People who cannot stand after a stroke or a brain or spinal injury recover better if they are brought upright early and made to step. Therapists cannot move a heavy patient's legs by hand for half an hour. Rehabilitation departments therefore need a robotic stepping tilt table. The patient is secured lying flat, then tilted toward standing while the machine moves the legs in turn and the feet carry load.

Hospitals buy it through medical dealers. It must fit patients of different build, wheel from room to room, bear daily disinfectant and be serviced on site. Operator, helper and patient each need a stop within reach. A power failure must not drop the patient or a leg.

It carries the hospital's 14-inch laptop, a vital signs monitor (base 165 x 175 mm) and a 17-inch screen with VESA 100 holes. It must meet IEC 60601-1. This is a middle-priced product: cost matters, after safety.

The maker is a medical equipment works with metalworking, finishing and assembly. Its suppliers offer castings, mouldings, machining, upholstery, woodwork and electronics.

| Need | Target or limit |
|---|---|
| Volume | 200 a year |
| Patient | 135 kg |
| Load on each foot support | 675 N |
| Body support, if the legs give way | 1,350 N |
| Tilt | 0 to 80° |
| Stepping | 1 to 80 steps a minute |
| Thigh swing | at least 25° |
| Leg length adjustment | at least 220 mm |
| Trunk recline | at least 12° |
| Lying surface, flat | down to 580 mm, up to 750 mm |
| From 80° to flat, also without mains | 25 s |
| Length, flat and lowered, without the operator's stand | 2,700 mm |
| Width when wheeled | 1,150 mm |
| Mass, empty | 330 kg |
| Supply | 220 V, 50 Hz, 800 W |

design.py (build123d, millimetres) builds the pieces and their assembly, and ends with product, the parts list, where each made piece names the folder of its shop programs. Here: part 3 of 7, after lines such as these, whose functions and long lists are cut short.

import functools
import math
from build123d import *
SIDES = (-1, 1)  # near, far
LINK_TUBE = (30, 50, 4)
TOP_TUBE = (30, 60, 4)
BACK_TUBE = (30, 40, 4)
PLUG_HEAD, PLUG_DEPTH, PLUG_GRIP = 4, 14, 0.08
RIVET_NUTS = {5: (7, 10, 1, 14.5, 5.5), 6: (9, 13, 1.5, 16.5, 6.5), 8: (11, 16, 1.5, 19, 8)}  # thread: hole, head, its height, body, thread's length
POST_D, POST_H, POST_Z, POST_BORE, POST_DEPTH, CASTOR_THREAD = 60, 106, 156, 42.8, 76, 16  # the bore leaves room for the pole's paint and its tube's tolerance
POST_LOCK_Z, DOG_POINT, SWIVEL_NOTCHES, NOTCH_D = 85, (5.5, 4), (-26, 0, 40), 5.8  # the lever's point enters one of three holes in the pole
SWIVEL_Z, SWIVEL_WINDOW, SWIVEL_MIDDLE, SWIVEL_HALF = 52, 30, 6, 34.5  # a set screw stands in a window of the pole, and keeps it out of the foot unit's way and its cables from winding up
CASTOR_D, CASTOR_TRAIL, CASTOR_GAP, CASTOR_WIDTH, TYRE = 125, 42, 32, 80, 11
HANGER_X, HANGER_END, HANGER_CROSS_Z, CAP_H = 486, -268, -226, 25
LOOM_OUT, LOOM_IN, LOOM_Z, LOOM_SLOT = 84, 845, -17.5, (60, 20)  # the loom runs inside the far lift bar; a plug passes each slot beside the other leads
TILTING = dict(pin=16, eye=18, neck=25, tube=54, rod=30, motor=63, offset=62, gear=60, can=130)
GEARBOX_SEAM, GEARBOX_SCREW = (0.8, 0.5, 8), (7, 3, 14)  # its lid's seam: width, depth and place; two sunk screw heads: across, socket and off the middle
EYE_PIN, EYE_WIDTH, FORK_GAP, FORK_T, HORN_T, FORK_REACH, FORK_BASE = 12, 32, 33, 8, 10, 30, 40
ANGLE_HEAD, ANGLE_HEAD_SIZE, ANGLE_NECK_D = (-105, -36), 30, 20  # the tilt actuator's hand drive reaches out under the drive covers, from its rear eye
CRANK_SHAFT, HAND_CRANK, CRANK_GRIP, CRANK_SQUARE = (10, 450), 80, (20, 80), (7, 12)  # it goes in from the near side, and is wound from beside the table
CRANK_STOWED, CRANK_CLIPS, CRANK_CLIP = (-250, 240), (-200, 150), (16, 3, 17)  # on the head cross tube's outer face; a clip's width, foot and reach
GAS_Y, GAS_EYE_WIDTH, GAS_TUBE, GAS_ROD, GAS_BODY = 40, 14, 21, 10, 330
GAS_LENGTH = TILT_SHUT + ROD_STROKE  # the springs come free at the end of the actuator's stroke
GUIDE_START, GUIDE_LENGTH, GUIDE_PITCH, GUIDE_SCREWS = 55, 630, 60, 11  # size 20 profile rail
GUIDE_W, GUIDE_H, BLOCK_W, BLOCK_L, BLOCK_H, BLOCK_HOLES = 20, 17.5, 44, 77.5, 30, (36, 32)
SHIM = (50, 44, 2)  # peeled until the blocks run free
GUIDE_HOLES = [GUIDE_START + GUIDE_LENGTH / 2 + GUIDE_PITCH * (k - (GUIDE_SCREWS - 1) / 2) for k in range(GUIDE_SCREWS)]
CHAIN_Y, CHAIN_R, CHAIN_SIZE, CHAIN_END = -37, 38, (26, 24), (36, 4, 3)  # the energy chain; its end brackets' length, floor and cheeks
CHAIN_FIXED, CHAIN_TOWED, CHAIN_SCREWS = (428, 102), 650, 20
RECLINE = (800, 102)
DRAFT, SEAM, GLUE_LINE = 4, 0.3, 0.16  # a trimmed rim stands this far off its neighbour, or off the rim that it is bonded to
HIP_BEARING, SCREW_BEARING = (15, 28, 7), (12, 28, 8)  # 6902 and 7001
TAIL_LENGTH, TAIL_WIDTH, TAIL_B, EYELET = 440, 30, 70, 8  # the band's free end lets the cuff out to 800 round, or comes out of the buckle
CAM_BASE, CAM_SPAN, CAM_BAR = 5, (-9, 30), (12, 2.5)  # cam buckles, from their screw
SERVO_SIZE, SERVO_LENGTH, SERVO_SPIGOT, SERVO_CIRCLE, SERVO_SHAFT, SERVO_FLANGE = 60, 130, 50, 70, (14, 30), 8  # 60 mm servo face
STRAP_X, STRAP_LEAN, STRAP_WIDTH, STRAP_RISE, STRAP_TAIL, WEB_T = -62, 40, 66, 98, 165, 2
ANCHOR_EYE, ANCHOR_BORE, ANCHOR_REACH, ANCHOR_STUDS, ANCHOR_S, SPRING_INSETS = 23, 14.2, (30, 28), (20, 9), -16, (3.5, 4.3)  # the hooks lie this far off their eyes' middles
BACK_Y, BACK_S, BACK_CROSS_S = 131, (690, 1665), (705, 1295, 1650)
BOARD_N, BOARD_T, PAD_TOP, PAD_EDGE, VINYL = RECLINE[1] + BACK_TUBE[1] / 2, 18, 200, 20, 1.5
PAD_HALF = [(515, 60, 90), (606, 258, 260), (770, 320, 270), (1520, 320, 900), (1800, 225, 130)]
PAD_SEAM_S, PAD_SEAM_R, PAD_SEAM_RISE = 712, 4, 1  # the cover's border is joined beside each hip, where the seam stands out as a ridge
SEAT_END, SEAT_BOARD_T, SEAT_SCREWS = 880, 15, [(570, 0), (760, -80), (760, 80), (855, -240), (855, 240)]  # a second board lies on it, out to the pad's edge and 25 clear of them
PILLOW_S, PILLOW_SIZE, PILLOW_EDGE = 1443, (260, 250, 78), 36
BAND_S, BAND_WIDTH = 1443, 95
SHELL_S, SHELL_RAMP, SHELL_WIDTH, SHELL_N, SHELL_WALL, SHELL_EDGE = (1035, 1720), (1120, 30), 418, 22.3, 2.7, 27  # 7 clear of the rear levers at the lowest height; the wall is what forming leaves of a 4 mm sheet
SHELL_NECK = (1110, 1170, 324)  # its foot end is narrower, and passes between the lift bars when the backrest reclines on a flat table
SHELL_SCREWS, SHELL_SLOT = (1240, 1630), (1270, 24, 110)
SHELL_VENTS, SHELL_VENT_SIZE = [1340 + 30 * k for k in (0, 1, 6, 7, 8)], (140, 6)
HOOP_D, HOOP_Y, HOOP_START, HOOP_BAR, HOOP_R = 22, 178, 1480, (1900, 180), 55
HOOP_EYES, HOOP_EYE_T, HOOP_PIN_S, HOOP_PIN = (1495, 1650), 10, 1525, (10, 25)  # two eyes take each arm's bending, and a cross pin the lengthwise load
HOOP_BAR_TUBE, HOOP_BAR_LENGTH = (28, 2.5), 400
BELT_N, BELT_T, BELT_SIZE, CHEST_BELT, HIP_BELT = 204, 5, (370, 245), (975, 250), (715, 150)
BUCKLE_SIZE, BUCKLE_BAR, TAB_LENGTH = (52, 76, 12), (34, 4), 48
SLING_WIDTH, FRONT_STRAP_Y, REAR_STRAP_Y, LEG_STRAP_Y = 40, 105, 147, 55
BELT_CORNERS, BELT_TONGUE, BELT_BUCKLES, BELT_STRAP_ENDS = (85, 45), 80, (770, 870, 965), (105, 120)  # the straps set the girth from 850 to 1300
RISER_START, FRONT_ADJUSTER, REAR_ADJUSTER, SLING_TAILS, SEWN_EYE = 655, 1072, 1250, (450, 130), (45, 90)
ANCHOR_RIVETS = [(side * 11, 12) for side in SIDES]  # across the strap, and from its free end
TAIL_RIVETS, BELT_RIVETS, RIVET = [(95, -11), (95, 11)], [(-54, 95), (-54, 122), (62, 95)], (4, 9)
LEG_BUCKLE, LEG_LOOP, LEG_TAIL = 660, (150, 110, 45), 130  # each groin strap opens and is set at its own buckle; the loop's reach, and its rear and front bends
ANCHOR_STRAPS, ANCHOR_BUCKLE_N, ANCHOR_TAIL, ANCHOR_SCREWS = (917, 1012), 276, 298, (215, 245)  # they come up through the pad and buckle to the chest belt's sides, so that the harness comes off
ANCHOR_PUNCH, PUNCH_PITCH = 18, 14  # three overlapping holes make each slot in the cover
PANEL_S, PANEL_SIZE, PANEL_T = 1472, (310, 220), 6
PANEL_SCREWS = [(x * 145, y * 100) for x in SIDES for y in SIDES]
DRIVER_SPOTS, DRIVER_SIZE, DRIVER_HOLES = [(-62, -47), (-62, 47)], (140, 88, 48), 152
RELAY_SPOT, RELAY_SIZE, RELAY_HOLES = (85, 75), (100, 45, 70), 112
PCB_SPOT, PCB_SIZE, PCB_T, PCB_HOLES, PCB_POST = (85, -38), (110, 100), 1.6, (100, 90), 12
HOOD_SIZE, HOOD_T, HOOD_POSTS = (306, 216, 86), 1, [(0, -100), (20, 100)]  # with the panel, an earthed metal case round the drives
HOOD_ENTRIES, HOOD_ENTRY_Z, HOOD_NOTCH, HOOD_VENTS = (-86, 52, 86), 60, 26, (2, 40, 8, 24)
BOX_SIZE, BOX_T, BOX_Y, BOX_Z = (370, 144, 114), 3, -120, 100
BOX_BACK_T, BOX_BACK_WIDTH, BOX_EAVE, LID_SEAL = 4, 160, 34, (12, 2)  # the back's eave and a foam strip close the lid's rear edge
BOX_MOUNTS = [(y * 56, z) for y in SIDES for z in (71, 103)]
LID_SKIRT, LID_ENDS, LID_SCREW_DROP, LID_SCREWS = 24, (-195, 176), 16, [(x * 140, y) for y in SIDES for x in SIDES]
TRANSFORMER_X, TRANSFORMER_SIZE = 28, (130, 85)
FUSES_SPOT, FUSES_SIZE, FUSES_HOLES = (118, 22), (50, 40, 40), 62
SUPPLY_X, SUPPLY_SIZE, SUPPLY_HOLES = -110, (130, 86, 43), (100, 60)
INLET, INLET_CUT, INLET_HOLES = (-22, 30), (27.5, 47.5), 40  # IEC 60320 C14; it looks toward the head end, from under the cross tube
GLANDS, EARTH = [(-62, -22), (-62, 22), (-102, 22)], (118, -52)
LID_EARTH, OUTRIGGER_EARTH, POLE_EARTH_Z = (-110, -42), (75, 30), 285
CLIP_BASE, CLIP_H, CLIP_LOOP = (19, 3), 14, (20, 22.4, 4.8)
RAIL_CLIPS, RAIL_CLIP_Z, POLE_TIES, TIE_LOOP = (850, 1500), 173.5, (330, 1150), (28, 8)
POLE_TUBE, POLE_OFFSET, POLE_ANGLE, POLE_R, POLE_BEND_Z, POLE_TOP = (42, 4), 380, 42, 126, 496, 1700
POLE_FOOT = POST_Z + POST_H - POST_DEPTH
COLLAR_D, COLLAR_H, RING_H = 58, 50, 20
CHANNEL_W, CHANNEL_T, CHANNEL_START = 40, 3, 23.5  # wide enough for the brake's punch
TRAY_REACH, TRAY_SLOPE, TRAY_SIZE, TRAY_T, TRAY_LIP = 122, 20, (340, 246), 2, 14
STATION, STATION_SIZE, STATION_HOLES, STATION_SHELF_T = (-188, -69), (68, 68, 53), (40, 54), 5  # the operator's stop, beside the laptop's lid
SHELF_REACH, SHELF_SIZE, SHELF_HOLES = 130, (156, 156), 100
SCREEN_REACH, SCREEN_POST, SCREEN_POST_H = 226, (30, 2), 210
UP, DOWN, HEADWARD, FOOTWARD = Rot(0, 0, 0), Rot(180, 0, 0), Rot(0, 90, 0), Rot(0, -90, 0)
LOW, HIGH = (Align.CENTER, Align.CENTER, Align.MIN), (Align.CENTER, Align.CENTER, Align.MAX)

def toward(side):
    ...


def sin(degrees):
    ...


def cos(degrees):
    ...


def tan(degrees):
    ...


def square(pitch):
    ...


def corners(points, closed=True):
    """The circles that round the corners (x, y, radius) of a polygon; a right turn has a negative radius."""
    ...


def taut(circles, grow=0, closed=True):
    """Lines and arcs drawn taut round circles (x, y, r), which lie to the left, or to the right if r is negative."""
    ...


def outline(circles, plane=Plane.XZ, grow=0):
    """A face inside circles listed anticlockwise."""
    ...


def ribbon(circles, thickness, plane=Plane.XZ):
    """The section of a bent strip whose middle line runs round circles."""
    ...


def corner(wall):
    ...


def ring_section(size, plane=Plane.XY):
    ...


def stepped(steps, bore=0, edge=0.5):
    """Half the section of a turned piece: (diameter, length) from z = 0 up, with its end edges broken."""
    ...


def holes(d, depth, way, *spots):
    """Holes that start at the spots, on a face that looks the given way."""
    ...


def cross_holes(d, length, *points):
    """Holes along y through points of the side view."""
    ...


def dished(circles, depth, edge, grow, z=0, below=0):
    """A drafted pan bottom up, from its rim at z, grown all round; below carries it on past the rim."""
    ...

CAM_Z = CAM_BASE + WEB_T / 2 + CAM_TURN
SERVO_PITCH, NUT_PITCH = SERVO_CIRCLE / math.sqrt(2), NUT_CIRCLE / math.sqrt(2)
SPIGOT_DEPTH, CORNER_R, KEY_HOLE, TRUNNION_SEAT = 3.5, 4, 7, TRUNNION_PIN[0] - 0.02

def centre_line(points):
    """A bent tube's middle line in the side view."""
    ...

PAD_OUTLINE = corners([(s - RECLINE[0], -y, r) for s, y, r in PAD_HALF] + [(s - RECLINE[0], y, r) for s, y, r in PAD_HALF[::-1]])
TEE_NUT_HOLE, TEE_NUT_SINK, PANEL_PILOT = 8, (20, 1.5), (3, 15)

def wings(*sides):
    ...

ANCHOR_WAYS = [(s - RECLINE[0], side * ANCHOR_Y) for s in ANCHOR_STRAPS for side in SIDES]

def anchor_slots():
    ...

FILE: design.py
def make_wing_foam():
    """Fills the back board's cut-back corner, under the seat board."""
    with BuildPart() as foam:
        extrude(outline(PAD_OUTLINE, Plane.XY, -VINYL), BOARD_T / 2, both=True)
        extrude(wings(1), BOARD_T / 2, both=True, mode=Mode.INTERSECT)
    return foam.part


@functools.cache
def pad_body(grow, start=0):
    seam, border = PAD_SEAM_S - RECLINE[0], PAD_TOP - BOARD_N - PAD_EDGE - PAD_SEAM_R
    half = split(outline(PAD_OUTLINE, Plane.XY, PAD_SEAM_RISE - PAD_SEAM_R), Plane.YZ.offset(seam), Keep.BOTTOM, mode=Mode.PRIVATE).bounding_box().max.Y
    with BuildPart() as ridge:
        Cylinder(PAD_SEAM_R + grow, border + grow - start, align=LOW)
        fillet(ridge.faces().sort_by(Axis.Z)[-1].edges(), PAD_SEAM_R + grow - 0.5)
    with BuildPart() as pad:
        extrude(outline(PAD_OUTLINE, Plane.XY.offset(start), grow), PAD_TOP - BOARD_N + grow - start)
        fillet(pad.faces().sort_by(Axis.Z)[-1].edges(), PAD_EDGE + grow)
        with Locations(*((seam, side * half, start) for side in SIDES)):
            add(ridge.part)
    return pad.part


def make_pad_foam():
    """Its edge is bevelled, and the cover rounds it."""
    start = BOARD_T + SEAT_BOARD_T
    with BuildPart() as foam:
        extrude(outline(PAD_OUTLINE, Plane.XY.offset(start), -VINYL), PAD_TOP - BOARD_N - VINYL - start)
        chamfer(foam.faces().sort_by(Axis.Z)[-1].edges(), PAD_EDGE - VINYL)
        extrude(anchor_slots(), PAD_TOP - BOARD_N, mode=Mode.SUBTRACT)
    return foam.part


PUNCH_SPOTS = [(x + k * PUNCH_PITCH, y) for x, y in ANCHOR_WAYS for k in (-1, 0, 1)]


def make_pad_cover():
    with BuildPart() as cover:
        add(pad_body(0))
        add(pad_body(-VINYL, -1), mode=Mode.SUBTRACT)
        holes(ANCHOR_PUNCH, VINYL, UP, *((x, y, PAD_TOP - BOARD_N) for x, y in PUNCH_SPOTS))
    return cover.part


@functools.cache
def pillow_body(grow, below=0):
    x, y = PILLOW_SIZE[0] / 2, PILLOW_SIZE[1] / 2
    return dished(corners([(x, y, 50), (-x, y, 50), (-x, -y, 50), (x, -y, 50)]), PILLOW_SIZE[2], PILLOW_EDGE, grow, below=below)


def make_pillow_foam():
    with BuildPart() as foam:
        add(pillow_body(-VINYL))
    return foam.part


def make_pillow_cover():
    with BuildPart() as cover:
        add(pillow_body(0))
        add(pillow_body(-VINYL, 1), mode=Mode.SUBTRACT)
    return cover.part


def make_pillow_band():
    """Runs round the pad and the rear shell; drawn from the pad's top."""
    lift, half = VINYL / 2, PAD_HALF[2][1]
    floor = SHELL_N - PAD_TOP
    shell_y = SHELL_WIDTH / 2 - (BOARD_N - SHELL_N) * tan(DRAFT) - SHELL_EDGE + 2
    right = [(shell_y, floor + SHELL_EDGE, SHELL_EDGE + lift), (half - 2, BOARD_N - PAD_TOP - 0.5, 2 + lift), (half - PAD_EDGE, -PAD_EDGE, PAD_EDGE + lift)]
    with BuildPart() as band:
        extrude(ribbon([(-1, lift, 0), *((-y, n, r) for y, n, r in right[::-1]), *right, (1, lift, 0)], VINYL, Plane.YZ), BAND_WIDTH / 2, both=True)
    return band.part

@functools.cache
def rear_shell_body(grow, below=-SEAM):
    """Floor up, from the board's underside; the foot end runs out in a ramp."""
    depth, half, end, ramp = BOARD_N - SHELL_N, SHELL_WIDTH / 2, SHELL_S[1] - SHELL_S[0], SHELL_RAMP[0] - SHELL_S[0]
    start = ramp - (depth + 20) / tan(SHELL_RAMP[1])
    side = [(start, SHELL_NECK[2] / 2, 20), (SHELL_NECK[0] - SHELL_S[0], SHELL_NECK[2] / 2, 40), (SHELL_NECK[1] - SHELL_S[0], half, 40), (end, half, 32)]
    plan = corners([(x, -y, r) for x, y, r in side] + side[::-1])
    with BuildPart() as body:
        loft([outline(plan, Plane.XY.offset(h), grow - h * tan(DRAFT)) for h in (-below, depth + grow)], ruled=True)
        split(bisect_by=Plane((ramp, 0, depth), z_dir=(-sin(SHELL_RAMP[1]), 0, cos(SHELL_RAMP[1]))).offset(grow), keep=Keep.BOTTOM)
        split(bisect_by=Plane.YZ.offset(-30))
        fillet(body.faces().sort_by(Axis.Z)[-1].edges().sort_by(Axis.X)[0], 80 + grow)
        fillet([edge for edge in body.edges() if edge.bounding_box().min.Z > 30 and abs(edge.center().Y) > half / 2], SHELL_EDGE + grow)
    return body.part


HOOP_NOTCH = HOOP_D + 2
HOOP_NOTCH_DEPTH = BOARD_N - RECLINE[1] + HOOP_NOTCH / 2


def make_rear_shell():
    depth, end = BOARD_N - SHELL_N, SHELL_S[1] - SHELL_S[0]
    with BuildPart() as shell:
        add(rear_shell_body(0))
        add(rear_shell_body(-SHELL_WALL, 1), mode=Mode.SUBTRACT)
        split(bisect_by=Plane.YZ)
        with BuildSketch():  # the recline actuator's slot and the vents
            with Locations((0, -SHELL_SLOT[1])):
                RectangleRounded(2 * (SHELL_SLOT[0] - SHELL_S[0]), SHELL_SLOT[2], 20)
            with Locations(*((s - SHELL_S[0], 0) for s in SHELL_VENTS)):
                SlotOverall(*SHELL_VENT_SIZE, rotation=90)
        extrude(amount=depth, mode=Mode.SUBTRACT)
        with Locations(*((end, side * HOOP_Y, 0) for side in SIDES)):
            Box(40, HOOP_NOTCH, HOOP_NOTCH_DEPTH, align=LOW, mode=Mode.SUBTRACT)
        holes(5.5, 2 * SHELL_WALL, UP, *((s - SHELL_S[0], side * BACK_Y, depth) for s in SHELL_SCREWS for side in SIDES))
    return shell.part


HOOP_PATH = [(0, 0, 0), (HOOP_BAR[0] - HOOP_START, 0, HOOP_R), (HOOP_BAR[0] - HOOP_START, HOOP_BAR[1] - RECLINE[1] - 3.5, 0)]
HOOP_REACH = HOOP_Y - BACK_Y - BACK_TUBE[0] / 2
HOOP_BOSS_STEPS, HOOP_EYE_BORE, HOOP_PIN_HOLE = [(25, HOOP_REACH - HOOP_PIN[1] / 2)], HOOP_D + 0.5, HOOP_PIN[0] + 0.2


def make_hoop_arm():
    with BuildPart() as arm:
        with BuildSketch(Plane.YZ):
            Circle(HOOP_D / 2)
        sweep(path=centre_line(HOOP_PATH))
        cross_holes(HOOP_PIN_HOLE, HOOP_D, (HOOP_PIN_S - HOOP_START, 0))
    return arm.part


def make_hoop_bar():
    r = HOOP_BAR_TUBE[0] / 2
    with BuildPart() as bar:
        extrude(ring_section(HOOP_BAR_TUBE, Plane.YZ), HOOP_BAR_LENGTH / 2, both=True)
        holes(HOOP_D, r, DOWN, *((side * HOOP_Y, 0, -r) for side in SIDES))
    return bar.part


def make_hoop_boss():
    with BuildPart() as boss:
        revolve(stepped(HOOP_BOSS_STEPS), Axis.Z)
        holes(8, HOOP_BOSS_STEPS[0][1], DOWN, (0, 0, 0))
    return boss.part


def make_hoop_eye():
    """From the back tube's side."""
    half = BACK_TUBE[1] / 2
    with BuildPart() as eye:
        extrude(outline([(0, half - 1, 0), (0, 1 - half, 0), (HOOP_REACH, 0, half)], Plane.YZ), HOOP_EYE_T / 2, both=True)
        holes(HOOP_EYE_BORE, HOOP_EYE_T, HEADWARD, (HOOP_EYE_T / 2, HOOP_REACH, 0))
    return eye.part


def make_electronics_panel():
    with BuildPart() as panel:
        with BuildSketch():
            RectangleRounded(*PANEL_SIZE, 5)
        extrude(amount=PANEL_T)
        holes(4.5, PANEL_T, UP, *((x, y, PANEL_T) for x, y in PANEL_SCREWS))
        holes(4, PANEL_T, UP, *((x, y, PANEL_T) for x, y in DEVICE_SCREWS))
        holes(4.2, PANEL_T, UP, *((x, y, PANEL_T) for x, y in PCB_POSTS))
        holes(5, PANEL_T, UP, *((x, y, PANEL_T) for x, y in HOOD_POSTS))
    return panel.part


DEVICE_SCREWS = [(x + end * pitch / 2, y) for (x, y), pitch in [*((spot, DRIVER_HOLES) for spot in DRIVER_SPOTS), (RELAY_SPOT, RELAY_HOLES)] for end in SIDES]
PCB_POSTS = [(PCB_SPOT[0] + x * PCB_HOLES[0] / 2, PCB_SPOT[1] + y * PCB_HOLES[1] / 2) for x in SIDES for y in SIDES]


def make_motion_board():
    with BuildPart() as board:
        with BuildSketch():
            Rectangle(*PCB_SIZE)
            with GridLocations(*PCB_HOLES, 2, 2):
                Circle(1.6, mode=Mode.SUBTRACT)
        extrude(amount=PCB_T)
    return board.part


def make_electronics_hood():
    """From its top; the leads come in at the foot end, through notches that let it lift off them."""
    (length, width, height), relief, (slot, rise, pitch, count) = HOOD_SIZE, 2 * HOOD_T + 0.3, HOOD_VENTS
    with BuildPart() as hood:
        extrude(trough(width, height, HOOD_T, Plane.YZ), length / 2 - relief, both=True)
        extrude(trough(length, height, HOOD_T, Plane.XZ), width / 2 - relief, both=True)
        holes(5.5, HOOD_T, DOWN, *((x, -y, 0) for x, y in HOOD_POSTS))
        with BuildSketch(Plane.YZ.offset(-length / 2)):
            with Locations(*((-y, height) for y in HOOD_ENTRIES)):
                SlotCenterToCenter(2 * HOOD_ENTRY_Z, HOOD_NOTCH, rotation=90)
        extrude(amount=HOOD_T, mode=Mode.SUBTRACT)
        with BuildSketch(Plane.XZ):
            with Locations((0, height / 2)):
                with GridLocations(pitch, 1, count, 1):
                    SlotOverall(rise, slot, rotation=90)
        extrude(amount=width / 2, both=True, mode=Mode.SUBTRACT)
    return hood.part


# ---------------------------------------------------------------- Harness


def belt_section():
    """Round the trunk; in front a tongue lies under the other end."""
    half, low, high, (front, rear), under = (BELT_SIZE[0] - BELT_T) / 2, BELT_T / 2, BELT_SIZE[1] - BELT_T / 2, BELT_CORNERS, BELT_T + 0.1
    path = [(-25, high, 0), (-half, high, front), (-half, low, rear), (half, low, rear), (half, high, front), (12, high, 20), (-12, high - under, 20), (-BELT_TONGUE, high - under, 0)]
    return ribbon(corners(path, closed=False), BELT_T, Plane.YZ)


def make_chest_belt():
    with BuildPart() as belt:
        extrude(belt_section(), CHEST_BELT[1] / 2, both=True)
    return belt.part


def make_hip_belt():
    with BuildPart() as belt:
        extrude(belt_section(), HIP_BELT[1] / 2, both=True)
        cross_holes(RIVET[0], BELT_SIZE[0], *BELT_RIVETS)
    return belt.part


EYE_R, BAR_TURN = (HOOP_BAR_TUBE[0] + WEB_T) / 2, (BUCKLE_BAR[1] + WEB_T) / 2
BELT_FRONT = BELT_N + BELT_SIZE[1]
ADJUSTERS = [(FRONT_ADJUSTER, BELT_FRONT + WEB_T), (REAR_ADJUSTER, BELT_N)]


def sling_section(adjuster, tail, crest):
    """From the free end, through the adjuster, over a crest of this place and radius, and round the hoop's bar to an eye that is sewn shut."""
    s, n = adjuster[0] - HOOP_BAR[0], adjuster[1] - HOOP_BAR[1]
    bar, over = s + BUCKLE_BAR[0], n + BUCKLE_SIZE[2] + WEB_T / 2
    crest, eye = (crest[0] - HOOP_BAR[0], n + WEB_T / 2 - crest[1], -crest[1]), (0, 0, -EYE_R)
    along = taut([crest, eye], closed=False)[0] % 0
    back = [Vector(-along.Y, along.X) * (EYE_R - WEB_T - 0.1 - r) - along * run for run, r in zip(SEWN_EYE, (20, 0))]
    path = [(s - tail, over, 0), (bar - 2 * BAR_TURN - 0.1, over - BAR_TURN, -BAR_TURN), (bar, n + WEB_T / 2 + BAR_TURN, BAR_TURN), crest, eye]
    return ribbon([*path, (back[0].X, back[0].Y, 20), (back[1].X, back[1].Y, 0)], WEB_T)


def make_front_strap():
    """Over the shoulder; drawn from the hoop's bar."""
    (s, n), tail = ADJUSTERS[0], SLING_TAILS[0]
    with BuildPart() as strap:
        extrude(sling_section((s, n), tail, (s + BUCKLE_SIZE[1] / 2 + 8, 60)), SLING_WIDTH / 2, both=True)
        holes(RIVET[0], WEB_T, UP, *((s - tail + x - HOOP_BAR[0], y, n + BUCKLE_SIZE[2] + WEB_T - HOOP_BAR[1]) for x, y in TAIL_RIVETS))
    return strap.part


def make_rear_strap():
    """Along the pad; drawn from the hoop's bar."""
    with BuildPart() as strap:
        extrude(sling_section(ADJUSTERS[1], SLING_TAILS[1], (PAD_HALF[-1][0] - 10, 200)), SLING_WIDTH / 2, both=True)
    return strap.part


def make_front_riser():
    """Ties both belts to an adjuster."""
    with BuildPart() as riser:
        Box(FRONT_ADJUSTER - RISER_START, SLING_WIDTH, WEB_T, align=(Align.MIN, Align.CENTER, Align.MIN))
    return riser.part


def make_rear_riser():
    with BuildPart() as riser:
        Box(REAR_ADJUSTER - RISER_START, SLING_WIDTH, WEB_T, align=(Align.MIN, Align.CENTER, Align.MIN))
    return riser.part


def make_belt_strap():
    """Sewn to a belt's side; it runs over the riser and round the buckle's bar, and its free end lies back on it. Drawn from the buckle."""
    web, lay, r = WEB_T / 2, WEB_T + 0.7, BELT_CORNERS[0] + (BELT_T + WEB_T) / 2
    side, riser = -BELT_SIZE[0] / 2 - web, [web - FRONT_STRAP_Y - SLING_WIDTH / 2, SLING_WIDTH / 2 - FRONT_STRAP_Y]
    out = [(side, BELT_STRAP_ENDS[0] - BELT_SIZE[1], 0), (side + r, web - r, -r), (riser[0], 0, -WEB_T - web - 0.3), (riser[1], WEB_T + web - 10, -10), (-BUCKLE_BAR[0], web + BAR_TURN, BAR_TURN)]
    back = [(riser[0], 0, WEB_T + web + 0.3 + lay), (side + r, web - r, r + lay), (side - lay, BELT_STRAP_ENDS[1] - BELT_SIZE[1], 0)]
    with BuildPart() as strap:
        extrude(ribbon(out + back, WEB_T, Plane.YZ), SLING_WIDTH / 2, both=True)
    return strap.part


def make_anchor_strap():
    """Screwed to the board's back; it runs up through the pad and round a buckle's bar, and its free end lies on the pad. Drawn from the pad's top."""
    web, under, bar = WEB_T / 2, BOARD_N - PAD_TOP, BELT_SIZE[0] / 2 + WEB_T / 2 + BAR_TURN
    path = [(ANCHOR_SCREWS[1] + 20, under - web, 0), (bar, under + WEB_T, -BAR_TURN), (bar, ANCHOR_BUCKLE_N - BUCKLE_BAR[0] - PAD_TOP, -BAR_TURN), (bar + BAR_TURN + 10, web + 10, 10), (ANCHOR_TAIL, web, 0)]
    with BuildPart() as strap:
        extrude(ribbon(path, WEB_T, Plane.YZ), SLING_WIDTH / 2, both=True)
        holes(EYELET + 0.2, WEB_T, DOWN, *((0, y, under - WEB_T) for y in ANCHOR_SCREWS))
        holes(RIVET[0], WEB_T, UP, *((x, ANCHOR_TAIL - y, WEB_T) for x, y in ANCHOR_RIVETS))
    return strap.part


def make_leg_strap():
    """Sewn to the hip belt's back; it runs under the groin and round a buckle's bar in front, and its free end lies back on it. Drawn from the belt's middle."""
    low, high, lay, (reach, rear, front) = -WEB_T / 2, BELT_SIZE[1] + WEB_T / 2, WEB_T + 0.7, LEG_LOOP
    bend, bar = (front - reach, high - front), (LEG_BUCKLE - BUCKLE_BAR[0] - HIP_BELT[0], high + BAR_TURN, BAR_TURN)
    path = [(0, low, 0), (rear - reach, low + rear, -rear), (*bend, -front), bar, (*bend, front + lay), (-reach - lay, high - LEG_TAIL, 0)]
    with BuildPart() as strap:
        extrude(ribbon(path, WEB_T), SLING_WIDTH / 2, both=True)
    return strap.part


def make_buckle_tab():
    """A loop round a buckle's bar, from the bar."""
    r = BAR_TURN
    with BuildPart() as tab:
        extrude(ribbon([(TAB_LENGTH, WEB_T - r + 0.1, 0), (16, WEB_T - r + 20.1, -20), (0, 0, r), (TAB_LENGTH, -r, 0)], WEB_T, Plane.YZ), SLING_WIDTH / 2, both=True)
    return tab.part


# ---------------------------------------------------------------- Power box


def trough(width, height, thickness, plane):
    """The section of a sheet folded to a U, outside sizes, floor down."""
    half, middle = (width - thickness) / 2, thickness / 2
    return ribbon(corners([(-half, height, 0), (-half, middle, 1.5 * thickness), (half, middle, 1.5 * thickness), (half, height, 0)], closed=False), thickness, plane)


SUPPLY_SCREWS = [(SUPPLY_X + x * SUPPLY_HOLES[0] / 2, y * SUPPLY_HOLES[1] / 2) for x in SIDES for y in SIDES]
FUSES_SCREWS = [(FUSES_SPOT[0], FUSES_SPOT[1] + end * FUSES_HOLES / 2) for end in SIDES]
BOX_RIM = BOX_SIZE[2] - 2  # the lid's bends rest on it


def make_power_box():
    """Floor and side walls, welded between the two ends; only the floor has vents."""
    length, width, height = BOX_SIZE
    with BuildPart() as box:
        extrude(trough(width, BOX_RIM, BOX_T, Plane.YZ.offset(BOX_T - length / 2)), length - BOX_T - BOX_BACK_T, dir=(1, 0, 0))
        holes(4.5, BOX_T, DOWN, *((x, y, 0) for x, y in [*SUPPLY_SCREWS, EARTH]))
        holes(4, BOX_T, DOWN, *((x, y, 0) for x, y in FUSES_SCREWS))
        holes(9, BOX_T, DOWN, (TRANSFORMER_X, 0, 0))
        for x, side in LID_SCREWS:
            holes(3, BOX_T, toward(side), (x, side * width / 2, height + BOX_T - LID_SCREW_DROP))
        with BuildSketch():
            with Locations((SUPPLY_X, 0)):
                with GridLocations(40, SUPPLY_SIZE[1] + 14, 3, 2):
                    SlotOverall(32, BOX_T)
        extrude(amount=BOX_T, mode=Mode.SUBTRACT)
    return box.part


def make_box_front():
    half = BOX_SIZE[1] / 2
    with BuildPart() as plate:
        extrude(outline(corners([(-half, 0, 2 * BOX_T), (half, 0, 2 * BOX_T), (half, BOX_RIM, 0), (-half, BOX_RIM, 0)]), Plane.YZ), BOX_T, dir=(1, 0, 0))
    return plate.part


EAVE_Z = BOX_SIZE[2] + BOX_T + LID_SEAL[1]


def make_box_back():
    """From its face on the cross tube."""
    middle = BOX_BACK_T / 2
    with BuildPart() as plate:
        extrude(ribbon(corners([(-middle, 0, 0), (-middle, EAVE_Z + middle, 1.5 * BOX_BACK_T), (-BOX_EAVE, EAVE_Z + middle, 0)], closed=False), BOX_BACK_T), BOX_BACK_WIDTH / 2, both=True)
        with BuildSketch(Plane.YZ):
            with Locations(INLET):
                RectangleRounded(*INLET_CUT[::-1], 2)
        extrude(amount=-BOX_BACK_T, mode=Mode.SUBTRACT)
        holes(3, BOX_BACK_T, HEADWARD, *((0, INLET[0], INLET[1] + end * INLET_HOLES / 2) for end in SIDES))
        holes(6.6, BOX_BACK_T, HEADWARD, *((0, y, z) for y, z in BOX_MOUNTS))
    return plate.part


def make_power_lid():
    """Drawn upside down; its skirts stand outside the box on three sides."""
    width, (front, rear), relief, middle = BOX_SIZE[1] + 2 * BOX_T + 0.4, LID_ENDS, 2 * BOX_T + 0.5, BOX_T / 2
    with BuildPart() as lid:
        extrude(trough(width, LID_SKIRT, BOX_T, Plane.YZ.offset(front + relief)), rear - front - relief, dir=(1, 0, 0))
        extrude(ribbon(corners([(front + middle, LID_SKIRT, 0), (front + middle, middle, 1.5 * BOX_T), (0, middle, 0)], closed=False), BOX_T), width / 2 - relief, both=True)
        holes(16.2, BOX_T, DOWN, *((x, -y, 0) for x, y in GLANDS))
        holes(4.5, BOX_T, DOWN, (LID_EARTH[0], -LID_EARTH[1], 0))
        for x, side in LID_SCREWS:
            holes(3.6, BOX_T, toward(side), (x, side * width / 2, LID_SCREW_DROP))
    return lid.part


# ---------------------------------------------------------------- Pole

POLE_PATH = [(0, 0, 0), (0, POLE_BEND_Z - POLE_FOOT, POLE_R), (-POLE_OFFSET, POLE_BEND_Z - POLE_FOOT + POLE_OFFSET / tan(POLE_ANGLE), POLE_R), (-POLE_OFFSET, POLE_TOP - POLE_FOOT, 0)]
COLLAR_STEPS, RING_STEPS = [(COLLAR_D, COLLAR_H)], [(COLLAR_D, RING_H)]


def make_pole():
    with BuildPart() as pole:
        sweep(ring_section(POLE_TUBE), centre_line(POLE_PATH))
        cross_holes(SWIVEL_WINDOW, POLE_TUBE[0], (0, POST_Z + SWIVEL_Z - POLE_FOOT))
        holes(4, POLE_TUBE[0] / 2, HEADWARD, (POLE_TUBE[0] / 2, 0, POLE_EARTH_Z - POLE_FOOT))
        with Locations(*(Rot(0, 0, -angle) * Pos(-POLE_TUBE[0] / 2, 0, POST_Z + POST_LOCK_Z - POLE_FOOT) * FOOTWARD for angle in SWIVEL_NOTCHES)):
            Cylinder(NOTCH_D / 2, POLE_TUBE[1] + 1, align=HIGH, mode=Mode.SUBTRACT)
    return pole.part


def make_pole_collar():
    with BuildPart() as collar:
        revolve(stepped(COLLAR_STEPS, POST_BORE), Axis.Z)
        holes(8, COLLAR_D / 2, FOOTWARD, (-COLLAR_D / 2, 0, COLLAR_H / 2))
    return collar.part


def make_pole_ring():
    with BuildPart() as ring:
        revolve(stepped(RING_STEPS, POST_BORE), Axis.Z)
        holes(8, COLLAR_D / 2, FOOTWARD, (-COLLAR_D / 2, 0, RING_H / 2))
    return ring.part


def channel_arm(side_view):
    """A folded channel from the pole's axis, web down, notched to its collar and trimmed to its side view."""
    extrude(trough(CHANNEL_W, COLLAR_H, CHANNEL_T, Plane.YZ.offset(CHANNEL_START)), max(x for x, _ in side_view) - CHANNEL_START, dir=(1, 0, 0))
    extrude(Plane.XZ * Face(Wire.make_polygon([(0, 0), *side_view, (0, COLLAR_H)])), CHANNEL_W, both=True, mode=Mode.INTERSECT)
    holes(COLLAR_D, CHANNEL_T, DOWN, (0, 0, 0))
    Box(2 * (CHANNEL_START + 2), CHANNEL_W, 2 * CHANNEL_T + 1, align=LOW, mode=Mode.SUBTRACT)  # bend reliefs


def make_tray_arm():
    end = TRAY_REACH + 85
    with BuildPart() as arm:
        channel_arm([(end, 0), (end, COLLAR_H - 85 * tan(TRAY_SLOPE)), (TRAY_REACH, COLLAR_H)])
    return arm.part


def make_shelf_arm():
    end = SHELF_REACH + 30
    with BuildPart() as arm:
        channel_arm([(end, 0), (end, 22), (40, COLLAR_H)])
    return arm.part


def make_screen_arm():
    end = SCREEN_REACH + 20
    with BuildPart() as arm:
        channel_arm([(end, 0), (end, 40), (40, COLLAR_H)])
    return arm.part


def make_screen_post():
    with BuildPart() as post:
        extrude(ring_section(SCREEN_POST), SCREEN_POST_H)
    return post.part


def make_laptop_tray():
    """From its upper edge; the laptop lies against the lower lip."""
    width, length = TRAY_SIZE
    with BuildPart() as tray:
        extrude(trough(length, TRAY_LIP, TRAY_T, Plane.YZ.shift_origin((0, -length / 2, 0))), width / 2, both=True)
        fillet(tray.edges().filter_by(Axis.Y).group_by(Axis.Z)[-1], 8)
    return tray.part


def make_shelf():
    with BuildPart() as shelf:
        with BuildSketch():
            RectangleRounded(*SHELF_SIZE, 10)
        extrude(amount=CHANNEL_T)
        holes(4.5, CHANNEL_T, DOWN, *((0, side * SHELF_HOLES / 2, 0) for side in SIDES))
    return shelf.part


STATION_SCREWS = [(x * STATION_HOLES[0] / 2, y * STATION_HOLES[1] / 2) for x in SIDES for y in SIDES]


def make_stop_shelf():
    """From the stop station's middle to the tray arm."""
    start, end = -STATION_SIZE[0] / 2, CHANNEL_W / 2 - STATION[0]
    with BuildPart() as shelf:
        with BuildSketch():
            with Locations(((start + end) / 2, 0)):
                RectangleRounded(end - start, STATION_SIZE[1] + 4, 6)
        extrude(amount=-STATION_SHELF_T)
        holes(4.5, STATION_SHELF_T, UP, *((x, y, 0) for x, y in STATION_SCREWS))
    return shelf.part


HOOK_WIRE, HOOK_Y, HOOK_PATH = 4, (-4, 46), [(0, 0, 0), (45, 0, 10), (45, -30, 14), (80, -30, 14), (80, -2, 0)]


def make_lead_hook():
    with BuildPart() as hook:
        with BuildSketch(Plane.YZ):
            Circle(HOOK_WIRE / 2)
        sweep(path=centre_line(HOOK_PATH))
    return hook.part


# ---------------------------------------------------------------- Bought: fasteners

CAP_HEADS = {3: (5.5, 2.5), 4: (7, 3), 5: (8.5, 4), 6: (10, 5), 8: (13, 6), 10: (16, 8)}  # head diameter, key
BUTTON_HEADS = {3: (5.7, 2), 4: (7.6, 2.5), 5: (9.5, 3), 6: (10.5, 4), 8: (14, 5)}
SHOULDERS = {8: (6, 9.5, 13, 5.5, 4), 10: (8, 13, 16, 7, 5), 16: (12, 18, 24, 10, 8)}  # thread, its length, head, its height, key


def hexagon(across_flats, z=0):
    with BuildSketch(Plane.XY.offset(z)) as section:
        RegularPolygon(across_flats / 2, 6, major_radius=False)
    return section.sketch


def make_cap_screw(d, length):
    head, key = CAP_HEADS[d]
    with BuildPart() as screw:
        Cylinder(head / 2, d, align=LOW)
        Cylinder(d / 2, length, align=HIGH)
        extrude(hexagon(key, d), -0.55 * d, mode=Mode.SUBTRACT)
    return screw.part


def make_button_screw(d, length):
    head, key = BUTTON_HEADS[d]
    with BuildPart() as screw:
        Cone(head / 2, head / 4, 0.55 * d, align=LOW)
        Cylinder(d / 2, length, align=HIGH)
        extrude(hexagon(key, 0.55 * d), -0.3 * d, mode=Mode.SUBTRACT)
    return screw.part


def make_tapping_screw(d, length):
    with BuildPart() as screw:
        Cylinder(0.95 * d, 0.7 * d, align=LOW)
        Cylinder(d / 2, length, align=HIGH)
    return screw.part


def make_set_screw(d, length):
    with BuildPart() as screw:
        Cylinder(d / 2, length, align=HIGH)
        extrude(hexagon(d / 2), -d / 2, mode=Mode.SUBTRACT)
    return screw.part


def make_shoulder_screw(d, length, low_head=None):
    thread, thread_length, head, height, key = SHOULDERS[d]
    height = low_head or height
    with BuildPart() as screw:
        Cylinder(thread / 2, thread_length, align=HIGH)
        revolve(stepped([(d - 0.04, length), (head, height)], edge=0.3), Axis.Z)
        extrude(hexagon(key, length + height), -0.6 * height, mode=Mode.SUBTRACT)
    return screw.part


def make_nut(d, across_flats, height):
    with BuildPart() as nut:
        extrude(hexagon(across_flats), height)
        holes(d, height, DOWN, (0, 0, 0))
    return nut.part


def make_dome_nut():
    with BuildPart() as nut:
        Cylinder(8.55, 24, align=LOW)
        fillet(nut.edges().sort_by(Axis.Z)[-1], 8.4)
        extrude(hexagon(18), 9.6)
        holes(12, 14.4, DOWN, (0, 0, 0))
    return nut.part


def make_lock_nut():
    with BuildPart() as nut:
        Cylinder(8.5, 1, align=LOW)
        extrude(hexagon(17, 1), 6)
        holes(SCREW_BEARING[0], 7, DOWN, (0, 0, 0))
    return nut.part


def make_ring(bore, outside, height):
    """A washer, spacer or bearing ring."""
    with BuildPart() as ring:
        Cylinder(outside / 2, height, align=LOW)
        holes(bore, height, DOWN, (0, 0, 0))
    return ring.part


def make_clip(groove, outside, thickness, mouth):
    with BuildPart() as clip:
        add(make_ring(groove, outside, thickness))
        Box(outside, mouth, thickness, align=(Align.MIN, Align.CENTER, Align.MIN), mode=Mode.SUBTRACT)
    return clip.part


def make_standoff(d, across_flats, height, stud, depth=12):
    with BuildPart() as standoff:
        extrude(hexagon(across_flats), height)
        Cylinder(d / 2, stud, align=HIGH)
        holes(d, depth, UP, (0, 0, height))
    return standoff.part


def make_rivet_nut(d):
    hole, head, height, body, thread = RIVET_NUTS[d]
    with BuildPart() as nut:
        Cylinder(head / 2, height, align=LOW)
        Cylinder(hole / 2, body, align=HIGH)  # without the collar that folds out behind the wall
        holes(d, height + body, UP, (0, 0, height))
        holes(d + 0.6, height + body - thread, UP, (0, 0, height))
    return nut.part


def make_collar_washer():
    """From the seat of its collar, which stands in a strap's eye and takes the screw's squeeze."""
    with BuildPart() as washer:
        revolve(stepped([(EYELET, WEB_T), (15, 1)], 5.3, 0.1), Axis.Z)
    return washer.part


def make_dowel(d, length):
    with BuildPart() as dowel:
        revolve(stepped([(d, length)], edge=1), Axis.Z)
    return dowel.part


def make_tee_nut():
    with BuildPart() as nut:
        Cylinder(9.5, 1.3, align=LOW)  # without its prongs
        Cylinder(TEE_NUT_HOLE / 2, 10.7, align=HIGH)
        holes(6, 12, UP, (0, 0, 1.3))
    return nut.part


def make_bush(bore, length, flange):
    with BuildPart() as bush:
        Cylinder(flange / 2, 1, align=LOW)
        Cylinder(bore / 2 + 1.02, length - 1, align=HIGH)
        holes(bore, length, UP, (0, 0, 1))
    return bush.part


def make_tube_plug(size):
    width, height, wall = size
    with BuildPart() as plug:
        with BuildSketch():
            RectangleRounded(height, width, corner(wall))
        extrude(amount=PLUG_HEAD)
        chamfer(plug.faces().sort_by(Axis.Z)[-1].edges(), 1.5)
        with BuildSketch():
            RectangleRounded(height - 2 * wall + PLUG_GRIP, width - 2 * wall + PLUG_GRIP, corner(wall) - wall + PLUG_GRIP / 2)
            Rectangle(height - 2 * wall - 5, width - 2 * wall - 5, mode=Mode.SUBTRACT)
        extrude(amount=-PLUG_DEPTH)  # its ribs, 0.5 oversize, are drawn as a plain shank
    return plug.part


def make_round_plug(size):
    with BuildPart() as plug:
        Cylinder(size[0] / 2, PLUG_HEAD, align=LOW)
        chamfer(plug.edges().sort_by(Axis.Z)[-1], 1.5)
        Cylinder((size[0] + PLUG_GRIP) / 2 - size[1], 9, align=HIGH)  # its ribs are drawn as a plain shank
    return plug.part


def make_hanger_cap():
    width, height, wall = LINK_TUBE
    with BuildPart() as cap:
        with BuildSketch(Plane.XY.offset(PLUG_HEAD)):
            RectangleRounded(height + 3, width + 3, corner(wall) + 1.5)
        extrude(amount=-CAP_H)
        with BuildSketch():
            RectangleRounded(height - PLUG_GRIP, width - PLUG_GRIP, corner(wall) - PLUG_GRIP / 2)
        extrude(amount=-CAP_H, mode=Mode.SUBTRACT)
    return cap.part


def make_buffer(d, height, thread, stud):
    with BuildPart() as buffer:
        Cylinder(d / 2, height, align=LOW)
        fillet(buffer.edges().sort_by(Axis.Z)[-1], d / 10)
        Cylinder(thread / 2, stud, align=HIGH)
    return buffer.part


def make_spring_anchor(reach, stud):
    with BuildPart() as anchor:
        Cylinder(4, stud, align=HIGH)
        extrude(hexagon(13), 3)
        Cylinder(3.5, reach - 9, align=LOW)
        with Locations(Pos(0, 0, reach) * toward(1)):
            Cylinder(ANCHOR_EYE / 2, 4)
            Cylinder(ANCHOR_BORE / 2, 4, mode=Mode.SUBTRACT)
    return anchor.part


def make_clamp_lever(d, stud, length, point=None):
    hub, height = 0.28 * length, 0.4 * length
    with BuildPart() as lever:
        for x, z, wide, thick in [(0, 0.7, 0.62, 0.5), (0.3, 0.86, 0.54, 0.42), (0.65, 1.2, 0.64, 0.44), (1, 1.38, 0.68, 0.4)]:
            with BuildSketch(Plane((x * length, 0, z * height), x_dir=(0, 1, 0), z_dir=(1, 0, 0))):
                Ellipse(wide * hub / 2, thick * hub / 2)
        loft()
        revolve(stepped([(0.8 * hub, height / 4), (hub, 0.75 * height)]), Axis.Z)
        Cylinder(d / 2, stud, align=HIGH)
        if point:
            Cylinder(point[0] / 2, stud + point[1], align=HIGH)
    return lever.part


def make_star_knob(d, stud, size):
    with BuildPart() as knob:
        with BuildSketch(Plane.XY.offset(0.3 * size)) as star:
            Circle(size / 2)
            with PolarLocations(0.58 * size, 7):
                Circle(0.17 * size, mode=Mode.SUBTRACT)
            fillet(star.vertices(), 0.05 * size)
        extrude(amount=0.3 * size)
        Cylinder(0.22 * size, 0.3 * size, align=LOW)
        Cylinder(d / 2, stud, align=HIGH)
    return knob.part


def make_cam_buckle(webbing):
    """From the seat of its screw; the loaded webbing comes in from +y, between plate and cam."""
    (start, end), inside = CAM_SPAN, webbing + 2
    with BuildPart() as buckle:
        with Locations((0, (start + end) / 2, 0)):
            Box(inside + 6, end - start, CAM_Z + CAM_BAR[1], align=LOW)
            with Locations((0, 0, CAM_BASE)):
                Box(inside, end - start, CAM_Z, align=LOW, mode=Mode.SUBTRACT)
        extrude(outline([(CAM_BAR[0], CAM_Z, CAM_BAR[1]), (end - 3, CAM_Z + 1, 1.2)], Plane.YZ), inside / 2, both=True)
        holes(5.5, CAM_BASE, UP, (0, 0, CAM_BASE))
        holes(10.5, 3, UP, (0, 0, CAM_BASE))
    return buckle.part


def make_cap_rivet(grip):
    with BuildPart() as rivet:
        Cone(RIVET[1] / 2, RIVET[1] / 3, 1.2, align=LOW)
        Cylinder(RIVET[0] / 2, grip, align=HIGH)  # without the post's head on the back
    return rivet.part


def make_shim():
    with BuildPart() as shim:
        Box(*SHIM, align=LOW)
        holes(5.5, SHIM[2], DOWN, *((x, y, 0) for x, y in BLOCK_SCREWS))
    return shim.part


def make_lid_seal():
    with BuildPart() as seal:
        Box(LID_SEAL[0], BOX_SIZE[1], LID_SEAL[1], align=HIGH)  # drawn squeezed
    return seal.part


def make_buckle():
    width, length, height = BUCKLE_SIZE
    with BuildPart() as buckle:
        with BuildSketch():
            RectangleRounded(width, length - 26, 6)
        extrude(amount=height)
        chamfer(buckle.faces().sort_by(Axis.Z)[-1].edges(), 3)
        with Locations((0, 0, height)):
            Box(28, 22, 2, align=HIGH, mode=Mode.SUBTRACT)
        with Locations(*((side * (width / 2 - 2.5), 0, 0) for side in SIDES)):
            Box(5, length, 8, align=LOW)
        with Locations(*(Pos(0, side * BUCKLE_BAR[0], WEB_T + BUCKLE_BAR[1] / 2) * HEADWARD for side in SIDES)):
            Cylinder(BUCKLE_BAR[1] / 2, width - 4)
    return buckle.part


def make_circlip():
    inner, lug, width, gap = 23.9 / 2, 4.4, 3, 4.2  # DIN 471 25
    with BuildPart() as ring:
        with BuildSketch() as flat:
            with Locations((0, 0.2 * width)):
                Circle(inner + 0.8 * width)
            with Locations(*((side * (gap / 2 + 2), -0.6 * inner) for side in SIDES)):
                Rectangle(4, inner + lug, align=(Align.CENTER, Align.MAX))
            Circle(inner + lug, mode=Mode.INTERSECT)
            Circle(inner, mode=Mode.SUBTRACT)
            Rectangle(gap, inner + 2 * lug, align=(Align.CENTER, Align.MAX), mode=Mode.SUBTRACT)
            fillet(flat.vertices(), 0.15 * width)
            with Locations(*((side * (gap / 2 + 2), -math.sqrt((inner + lug - 2) ** 2 - (gap / 2 + 2) ** 2)) for side in SIDES)):
                Circle(1, mode=Mode.SUBTRACT)
        extrude(amount=1.2)
    return ring.part


def make_cable_bush(hole, wall):
    with BuildPart() as bush:
        revolve(stepped([(hole, wall), (hole + 3, 2)], hole - 3, 0.4), Axis.Z)  # without its barbs
    return bush.part


def make_loom_bush():
    length, width = LOOM_SLOT
    with BuildPart() as bush:
        for grow, z, height, mode in ((0, 0, TOP_TUBE[2], Mode.ADD), (3, TOP_TUBE[2], 2, Mode.ADD), (-3, 0, TOP_TUBE[2] + 2, Mode.SUBTRACT)):
            with BuildSketch(Plane.XY.offset(z)):
                SlotOverall(length + grow, width + grow)
            extrude(amount=height, mode=mode)  # without its barbs
    return bush.part

def make_hood_grommet():
    """From the middle of the wall, at its rim; drawn without the membrane that closes round the leads."""
    with BuildPart() as grommet:
        for grow, half, mode in ((3, HOOD_T / 2 + 2, Mode.ADD), (3, HOOD_T / 2, Mode.SUBTRACT), (0, HOOD_T / 2, Mode.ADD)):
            with BuildSketch(Plane.YZ):
                SlotCenterToCenter(2 * HOOD_ENTRY_Z, HOOD_NOTCH + 2 * grow, rotation=90)
            extrude(amount=half, both=True, mode=mode)
        split(bisect_by=Plane.XY)
        holes(HOOD_NOTCH - 4, 10, HEADWARD, (5, 0, HOOD_ENTRY_Z))
    return grommet.part


def make_chain_end():
    length, floor, cheek = CHAIN_END
    with BuildPart() as bracket:
        Box(length, *CHAIN_SIZE, align=LOW)
        with Locations((0, 0, floor)):
            Box(length, CHAIN_SIZE[0] - 2 * cheek, CHAIN_SIZE[1], align=LOW, mode=Mode.SUBTRACT)
        holes(4, floor, DOWN, *((end * CHAIN_SCREWS / 2, 0, 0) for end in SIDES))
    return bracket.part


def make_cable_clip():
    """A stick-on mount with its tie drawn closed; the cables run along x."""
    with BuildPart() as clip:
        Box(CLIP_BASE[0], CLIP_BASE[0], CLIP_BASE[1], align=LOW)
        with Locations(Pos(0, 0, CLIP_H) * HEADWARD):
            Cylinder(CLIP_LOOP[1] / 2, CLIP_LOOP[2])
            Cylinder(CLIP_LOOP[0] / 2, CLIP_LOOP[2], mode=Mode.SUBTRACT)
    return clip.part


def make_pole_tie():
    loop = [(0, 0, POLE_TUBE[0] / 2), (0, *TIE_LOOP)]
    with BuildPart() as tie:
        extrude(outline(loop, Plane.XY, 1.2), CLIP_LOOP[2] / 2, both=True)
        extrude(outline(loop, Plane.XY), CLIP_LOOP[2] / 2, both=True, mode=Mode.SUBTRACT)
    return tie.part


# ---------------------------------------------------------------- Bought: castors


def make_castor_stem():
    with BuildPart() as stem:
        Cylinder(CASTOR_THREAD / 2, 25, align=LOW)
        Cylinder(21, 4, align=HIGH)
        Cylinder(10, 45, align=HIGH)
    return stem.part


def make_castor_body():
    axle = (CASTOR_TRAIL, CASTOR_D / 2 - POST_Z)
    with BuildPart() as body:
        with Locations((0, 0, -4)):
            Cylinder(24, 112, align=HIGH)
        fillet(body.edges().sort_by(Axis.Z)[0], 20)
        extrude(outline([(*axle, CASTOR_D / 2 - 9), (0, -50, 10)]), CASTOR_GAP / 2 - 1, both=True)
        extrude(outline([(axle[0] + 45, axle[1] + 22, 8), (axle[0] + 62, axle[1] + 24, 3)]), CASTOR_GAP / 2 - 2, both=True)  # brake pedal
        for side in SIDES:
            holes(CASTOR_D + 3, CASTOR_WIDTH, toward(-side), (axle[0], side * (CASTOR_GAP / 2 - 0.2), axle[1]))
        holes(20.1, 42, UP, (0, 0, -4))
        cross_holes(12.1, CASTOR_GAP, axle)
    return body.part


def make_castor_wheels():
    rim = CASTOR_D - 2 * TYRE
    with BuildPart() as wheels:
        revolve(stepped([(rim, (CASTOR_WIDTH - CASTOR_GAP) / 2), (12, CASTOR_GAP), (rim, (CASTOR_WIDTH - CASTOR_GAP) / 2)], edge=2), Axis.Z)
    return wheels.part


def make_castor_tyre():
    with BuildPart() as tyre:
        Cylinder(CASTOR_D / 2, (CASTOR_WIDTH - CASTOR_GAP) / 2 - 2)
        fillet(tyre.edges().filter_by(GeomType.CIRCLE), 7)
        Cylinder(CASTOR_D / 2 - TYRE, CASTOR_WIDTH, mode=Mode.SUBTRACT)
    return tyre.part


# ---------------------------------------------------------------- Bought: drives

ROD_SHOWS, NUT_LENGTH_INSIDE = 28, 20


def motor_plane(turn, x):
    """Square to an actuator's axis, with its x toward the motor."""
    return Plane((x, 0, 0), x_dir=(0, cos(turn), sin(turn)), z_dir=(1, 0, 0))


def make_actuator_housing(size, shut, stroke, turn):
    """From the rear eye, along x; the motor stands beside the tube at turn from +y."""
    foot, mouth = size["neck"] + size["gear"], shut - ROD_SHOWS
    with BuildPart() as housing:
        with BuildSketch(motor_plane(turn, size["neck"])):
            with Locations((size["offset"] / 2, 0)):
                SlotCenterToCenter(size["offset"], size["motor"] + 6)
        extrude(amount=size["gear"])
        fillet(housing.faces().filter_by(Axis.X).edges(), 3)
        with BuildSketch(motor_plane(turn, foot - GEARBOX_SEAM[2])):
            with Locations((size["offset"] / 2, 0)):
                SlotCenterToCenter(size["offset"], size["motor"] + 8)
                SlotCenterToCenter(size["offset"], size["motor"] + 6 - 2 * GEARBOX_SEAM[1], mode=Mode.SUBTRACT)
        extrude(amount=GEARBOX_SEAM[0], mode=Mode.SUBTRACT)
        for side in SIDES:
            head = Plane(motor_plane(turn, size["neck"] + size["gear"] / 2) * Pos(6 - size["motor"] / 2, side * GEARBOX_SCREW[2], 0) * FOOTWARD)
            with BuildSketch(head):
                Circle(GEARBOX_SCREW[0] / 2)
            extrude(amount=10, mode=Mode.SUBTRACT)
            with BuildSketch(head):
                RegularPolygon(GEARBOX_SCREW[1] / 2, 6, major_radius=False)
            extrude(amount=-2, mode=Mode.SUBTRACT)
        extrude(outline([(0, 0, size["eye"]), (size["neck"] + 1, -size["eye"], 0), (size["neck"] + 1, size["eye"], 0)]), EYE_WIDTH / 2, both=True)
        with Locations(Pos(foot, 0, 0) * HEADWARD):
            Cylinder(size["tube"] / 2, mouth - foot, align=LOW)
        holes(size["rod"] + 0.1, mouth - foot, HEADWARD, (mouth, 0, 0))
        holes(size["rod"] + 6, stroke + NUT_LENGTH_INSIDE, FOOTWARD, (foot, 0, 0))
        cross_holes(size["pin"], EYE_WIDTH, (0, 0))
    return housing.part


def make_actuator_motor(size, turn):
    with BuildPart() as motor:
        with BuildSketch(motor_plane(turn, size["neck"] + size["gear"])):
            with Locations((size["offset"], 0)):
                Circle(size["motor"] / 2)
        extrude(amount=size["can"])
        fillet(motor.faces().sort_by(Axis.X)[-1].edges(), 4)
    return motor.part


def make_actuator_rod(size, shut):
    """From the front eye."""
    length = shut - size["neck"] - size["gear"]
    with BuildPart() as rod:
        with Locations(Pos(-length, 0, 0) * HEADWARD):
            Cylinder(size["rod"] / 2, length, align=LOW)
            Cylinder(size["rod"] / 2 + 2.95, NUT_LENGTH_INSIDE, align=LOW)
        with Locations(toward(1)):
            Cylinder(size["eye"], EYE_WIDTH)
        cross_holes(size["pin"], EYE_WIDTH, (0, 0))
    return rod.part


def make_angle_head():
    """A pair of bevel gears on the gearbox's manual drive; the crank's socket looks across the table."""
    half = ANGLE_HEAD_SIZE / 2
    with BuildPart() as head:
        Box(ANGLE_HEAD_SIZE, ANGLE_HEAD_SIZE, ANGLE_HEAD_SIZE)
        fillet(head.edges().filter_by(Axis.Y), 8)
        with Locations(HEADWARD):
            Cylinder(ANGLE_NECK_D / 2, TILTING["neck"] - ANGLE_HEAD[0], align=LOW)
        with Locations(Pos(0, -half, 0) * toward(1)):
            Box(CRANK_SQUARE[0] + 0.2, CRANK_SQUARE[0] + 0.2, CRANK_SQUARE[1], align=LOW, mode=Mode.SUBTRACT)
            Cone(CRANK_SHAFT[0], CRANK_SQUARE[0] / 2, 3, align=LOW, mode=Mode.SUBTRACT)
    return head.part


def make_hand_crank():
    """From its square end; 160 turns wind the table down without power."""
    (d, length), (square_size, square_length) = CRANK_SHAFT, CRANK_SQUARE
    with BuildPart() as crank:
        Box(square_size, square_size, square_length, align=LOW)
        with BuildSketch(Plane.XY.offset(square_length)):
            Circle(d / 2)
        sweep(path=centre_line([(0, square_length, 0), (0, length, 15), (HAND_CRANK, length, 15), (HAND_CRANK, length + 25, 0)]))
        with Locations((HAND_CRANK, 0, length + 25)):
            Cylinder(CRANK_GRIP[0] / 2, CRANK_GRIP[1], align=LOW)
    return crank.part


def make_crank_clip():
    """From the seat of its screw; the shaft lies along x."""
    (width, foot, reach), d = CRANK_CLIP, CRANK_SHAFT[0]
    with BuildPart() as clip:
        Box(width, d + 5, reach + d / 2 - 1, align=LOW)
        holes(d, width, HEADWARD, (width / 2, 0, reach))
        with Locations((0, 0, foot)):
            Box(width, d - 1.4, 2 * reach, align=LOW, mode=Mode.SUBTRACT)
        holes(4.5, foot, DOWN, (0, 0, 0))
    return clip.part


def make_gas_spring_tube():
    with BuildPart() as tube:
        with Locations(Pos(-16, 0, 0) * FOOTWARD):
            Cylinder(GAS_TUBE / 2, GAS_BODY, align=LOW)
            Cylinder(6, 10, align=HIGH)
        with Locations(toward(1)):
            Cylinder(11, GAS_EYE_WIDTH)
        holes(GAS_ROD + 0.1, GAS_BODY - 10, FOOTWARD, (-16 - GAS_BODY, 0, 0))
        cross_holes(EYE_PIN, GAS_EYE_WIDTH, (0, 0))
    return tube.part


def make_gas_spring_rod():
    with BuildPart() as rod:
        with Locations(HEADWARD):
            Cylinder(GAS_ROD / 2, GAS_LENGTH - GAS_BODY + 35, align=LOW)
        with Locations(toward(1)):
            Cylinder(11, GAS_EYE_WIDTH)
        cross_holes(EYE_PIN, GAS_EYE_WIDTH, (0, 0))
    return rod.part


def guide_section(x, grow=0):
    half, waist = GUIDE_W / 2 + grow, 7.3 + grow
    right = [(half, 0), (half, 5), (waist, 8), (waist, 10.5), (half, 13.5), (half, GUIDE_H + grow)]
    return Plane.YZ.offset(x) * Face(Wire.make_polygon(right + [(-y, z) for y, z in right[::-1]]))


def make_guide_rail():
    with BuildPart() as rail:
        extrude(guide_section(0), GUIDE_LENGTH, dir=(1, 0, 0))
        holes(6, GUIDE_H, UP, *((s - GUIDE_START, 0, GUIDE_H) for s in GUIDE_HOLES))
        holes(9.5, 8.5, UP, *((s - GUIDE_START, 0, GUIDE_H) for s in GUIDE_HOLES))
    return rail.part


BLOCK_SCREWS = [(a * BLOCK_HOLES[0] / 2, b * BLOCK_HOLES[1] / 2) for a in SIDES for b in SIDES]


def make_guide_block():
    with BuildPart() as block:
        with Locations((0, 0, BLOCK_H)):
            Box(50.5, BLOCK_W, BLOCK_H - 4.6, align=HIGH)
        with Locations((0, 0, BLOCK_H - 1)):
            Box(BLOCK_L, BLOCK_W - 1, BLOCK_H - 5.6, align=HIGH)  # end caps with their wipers
        extrude(guide_section(0, 0.04), BLOCK_L, both=True, mode=Mode.SUBTRACT)
        holes(5, 7, UP, *((x, y, BLOCK_H) for x, y in BLOCK_SCREWS))
    return block.part


def make_servo_motor():
    """From its flange, shaft toward -z."""
    with BuildPart() as motor:
        with BuildSketch():
            RectangleRounded(SERVO_SIZE, SERVO_SIZE, CORNER_R)
        extrude(amount=SERVO_LENGTH)
        with Locations(*((x * 1.1, y * 1.1, SERVO_FLANGE) for x, y in square(SERVO_PITCH))):
            Box(15, 15, SERVO_LENGTH, align=LOW, mode=Mode.SUBTRACT)
        Cylinder(SERVO_SPIGOT / 2 - 0.02, 3, align=HIGH)
        with Locations((-SERVO_SIZE / 2, 0, 75), (-SERVO_SIZE / 2, 0, 112)):
            Box(28, 24, 20)  # power and encoder sockets
        holes(5.5, SERVO_FLANGE, DOWN, *((x, y, 0) for x, y in square(SERVO_PITCH)))
        holes(SERVO_SHAFT[0] + 0.1, 60, DOWN, (0, 0, -3))
        holes(30.1, 70.2, DOWN, (0, 0, 14.9))
    return motor.part
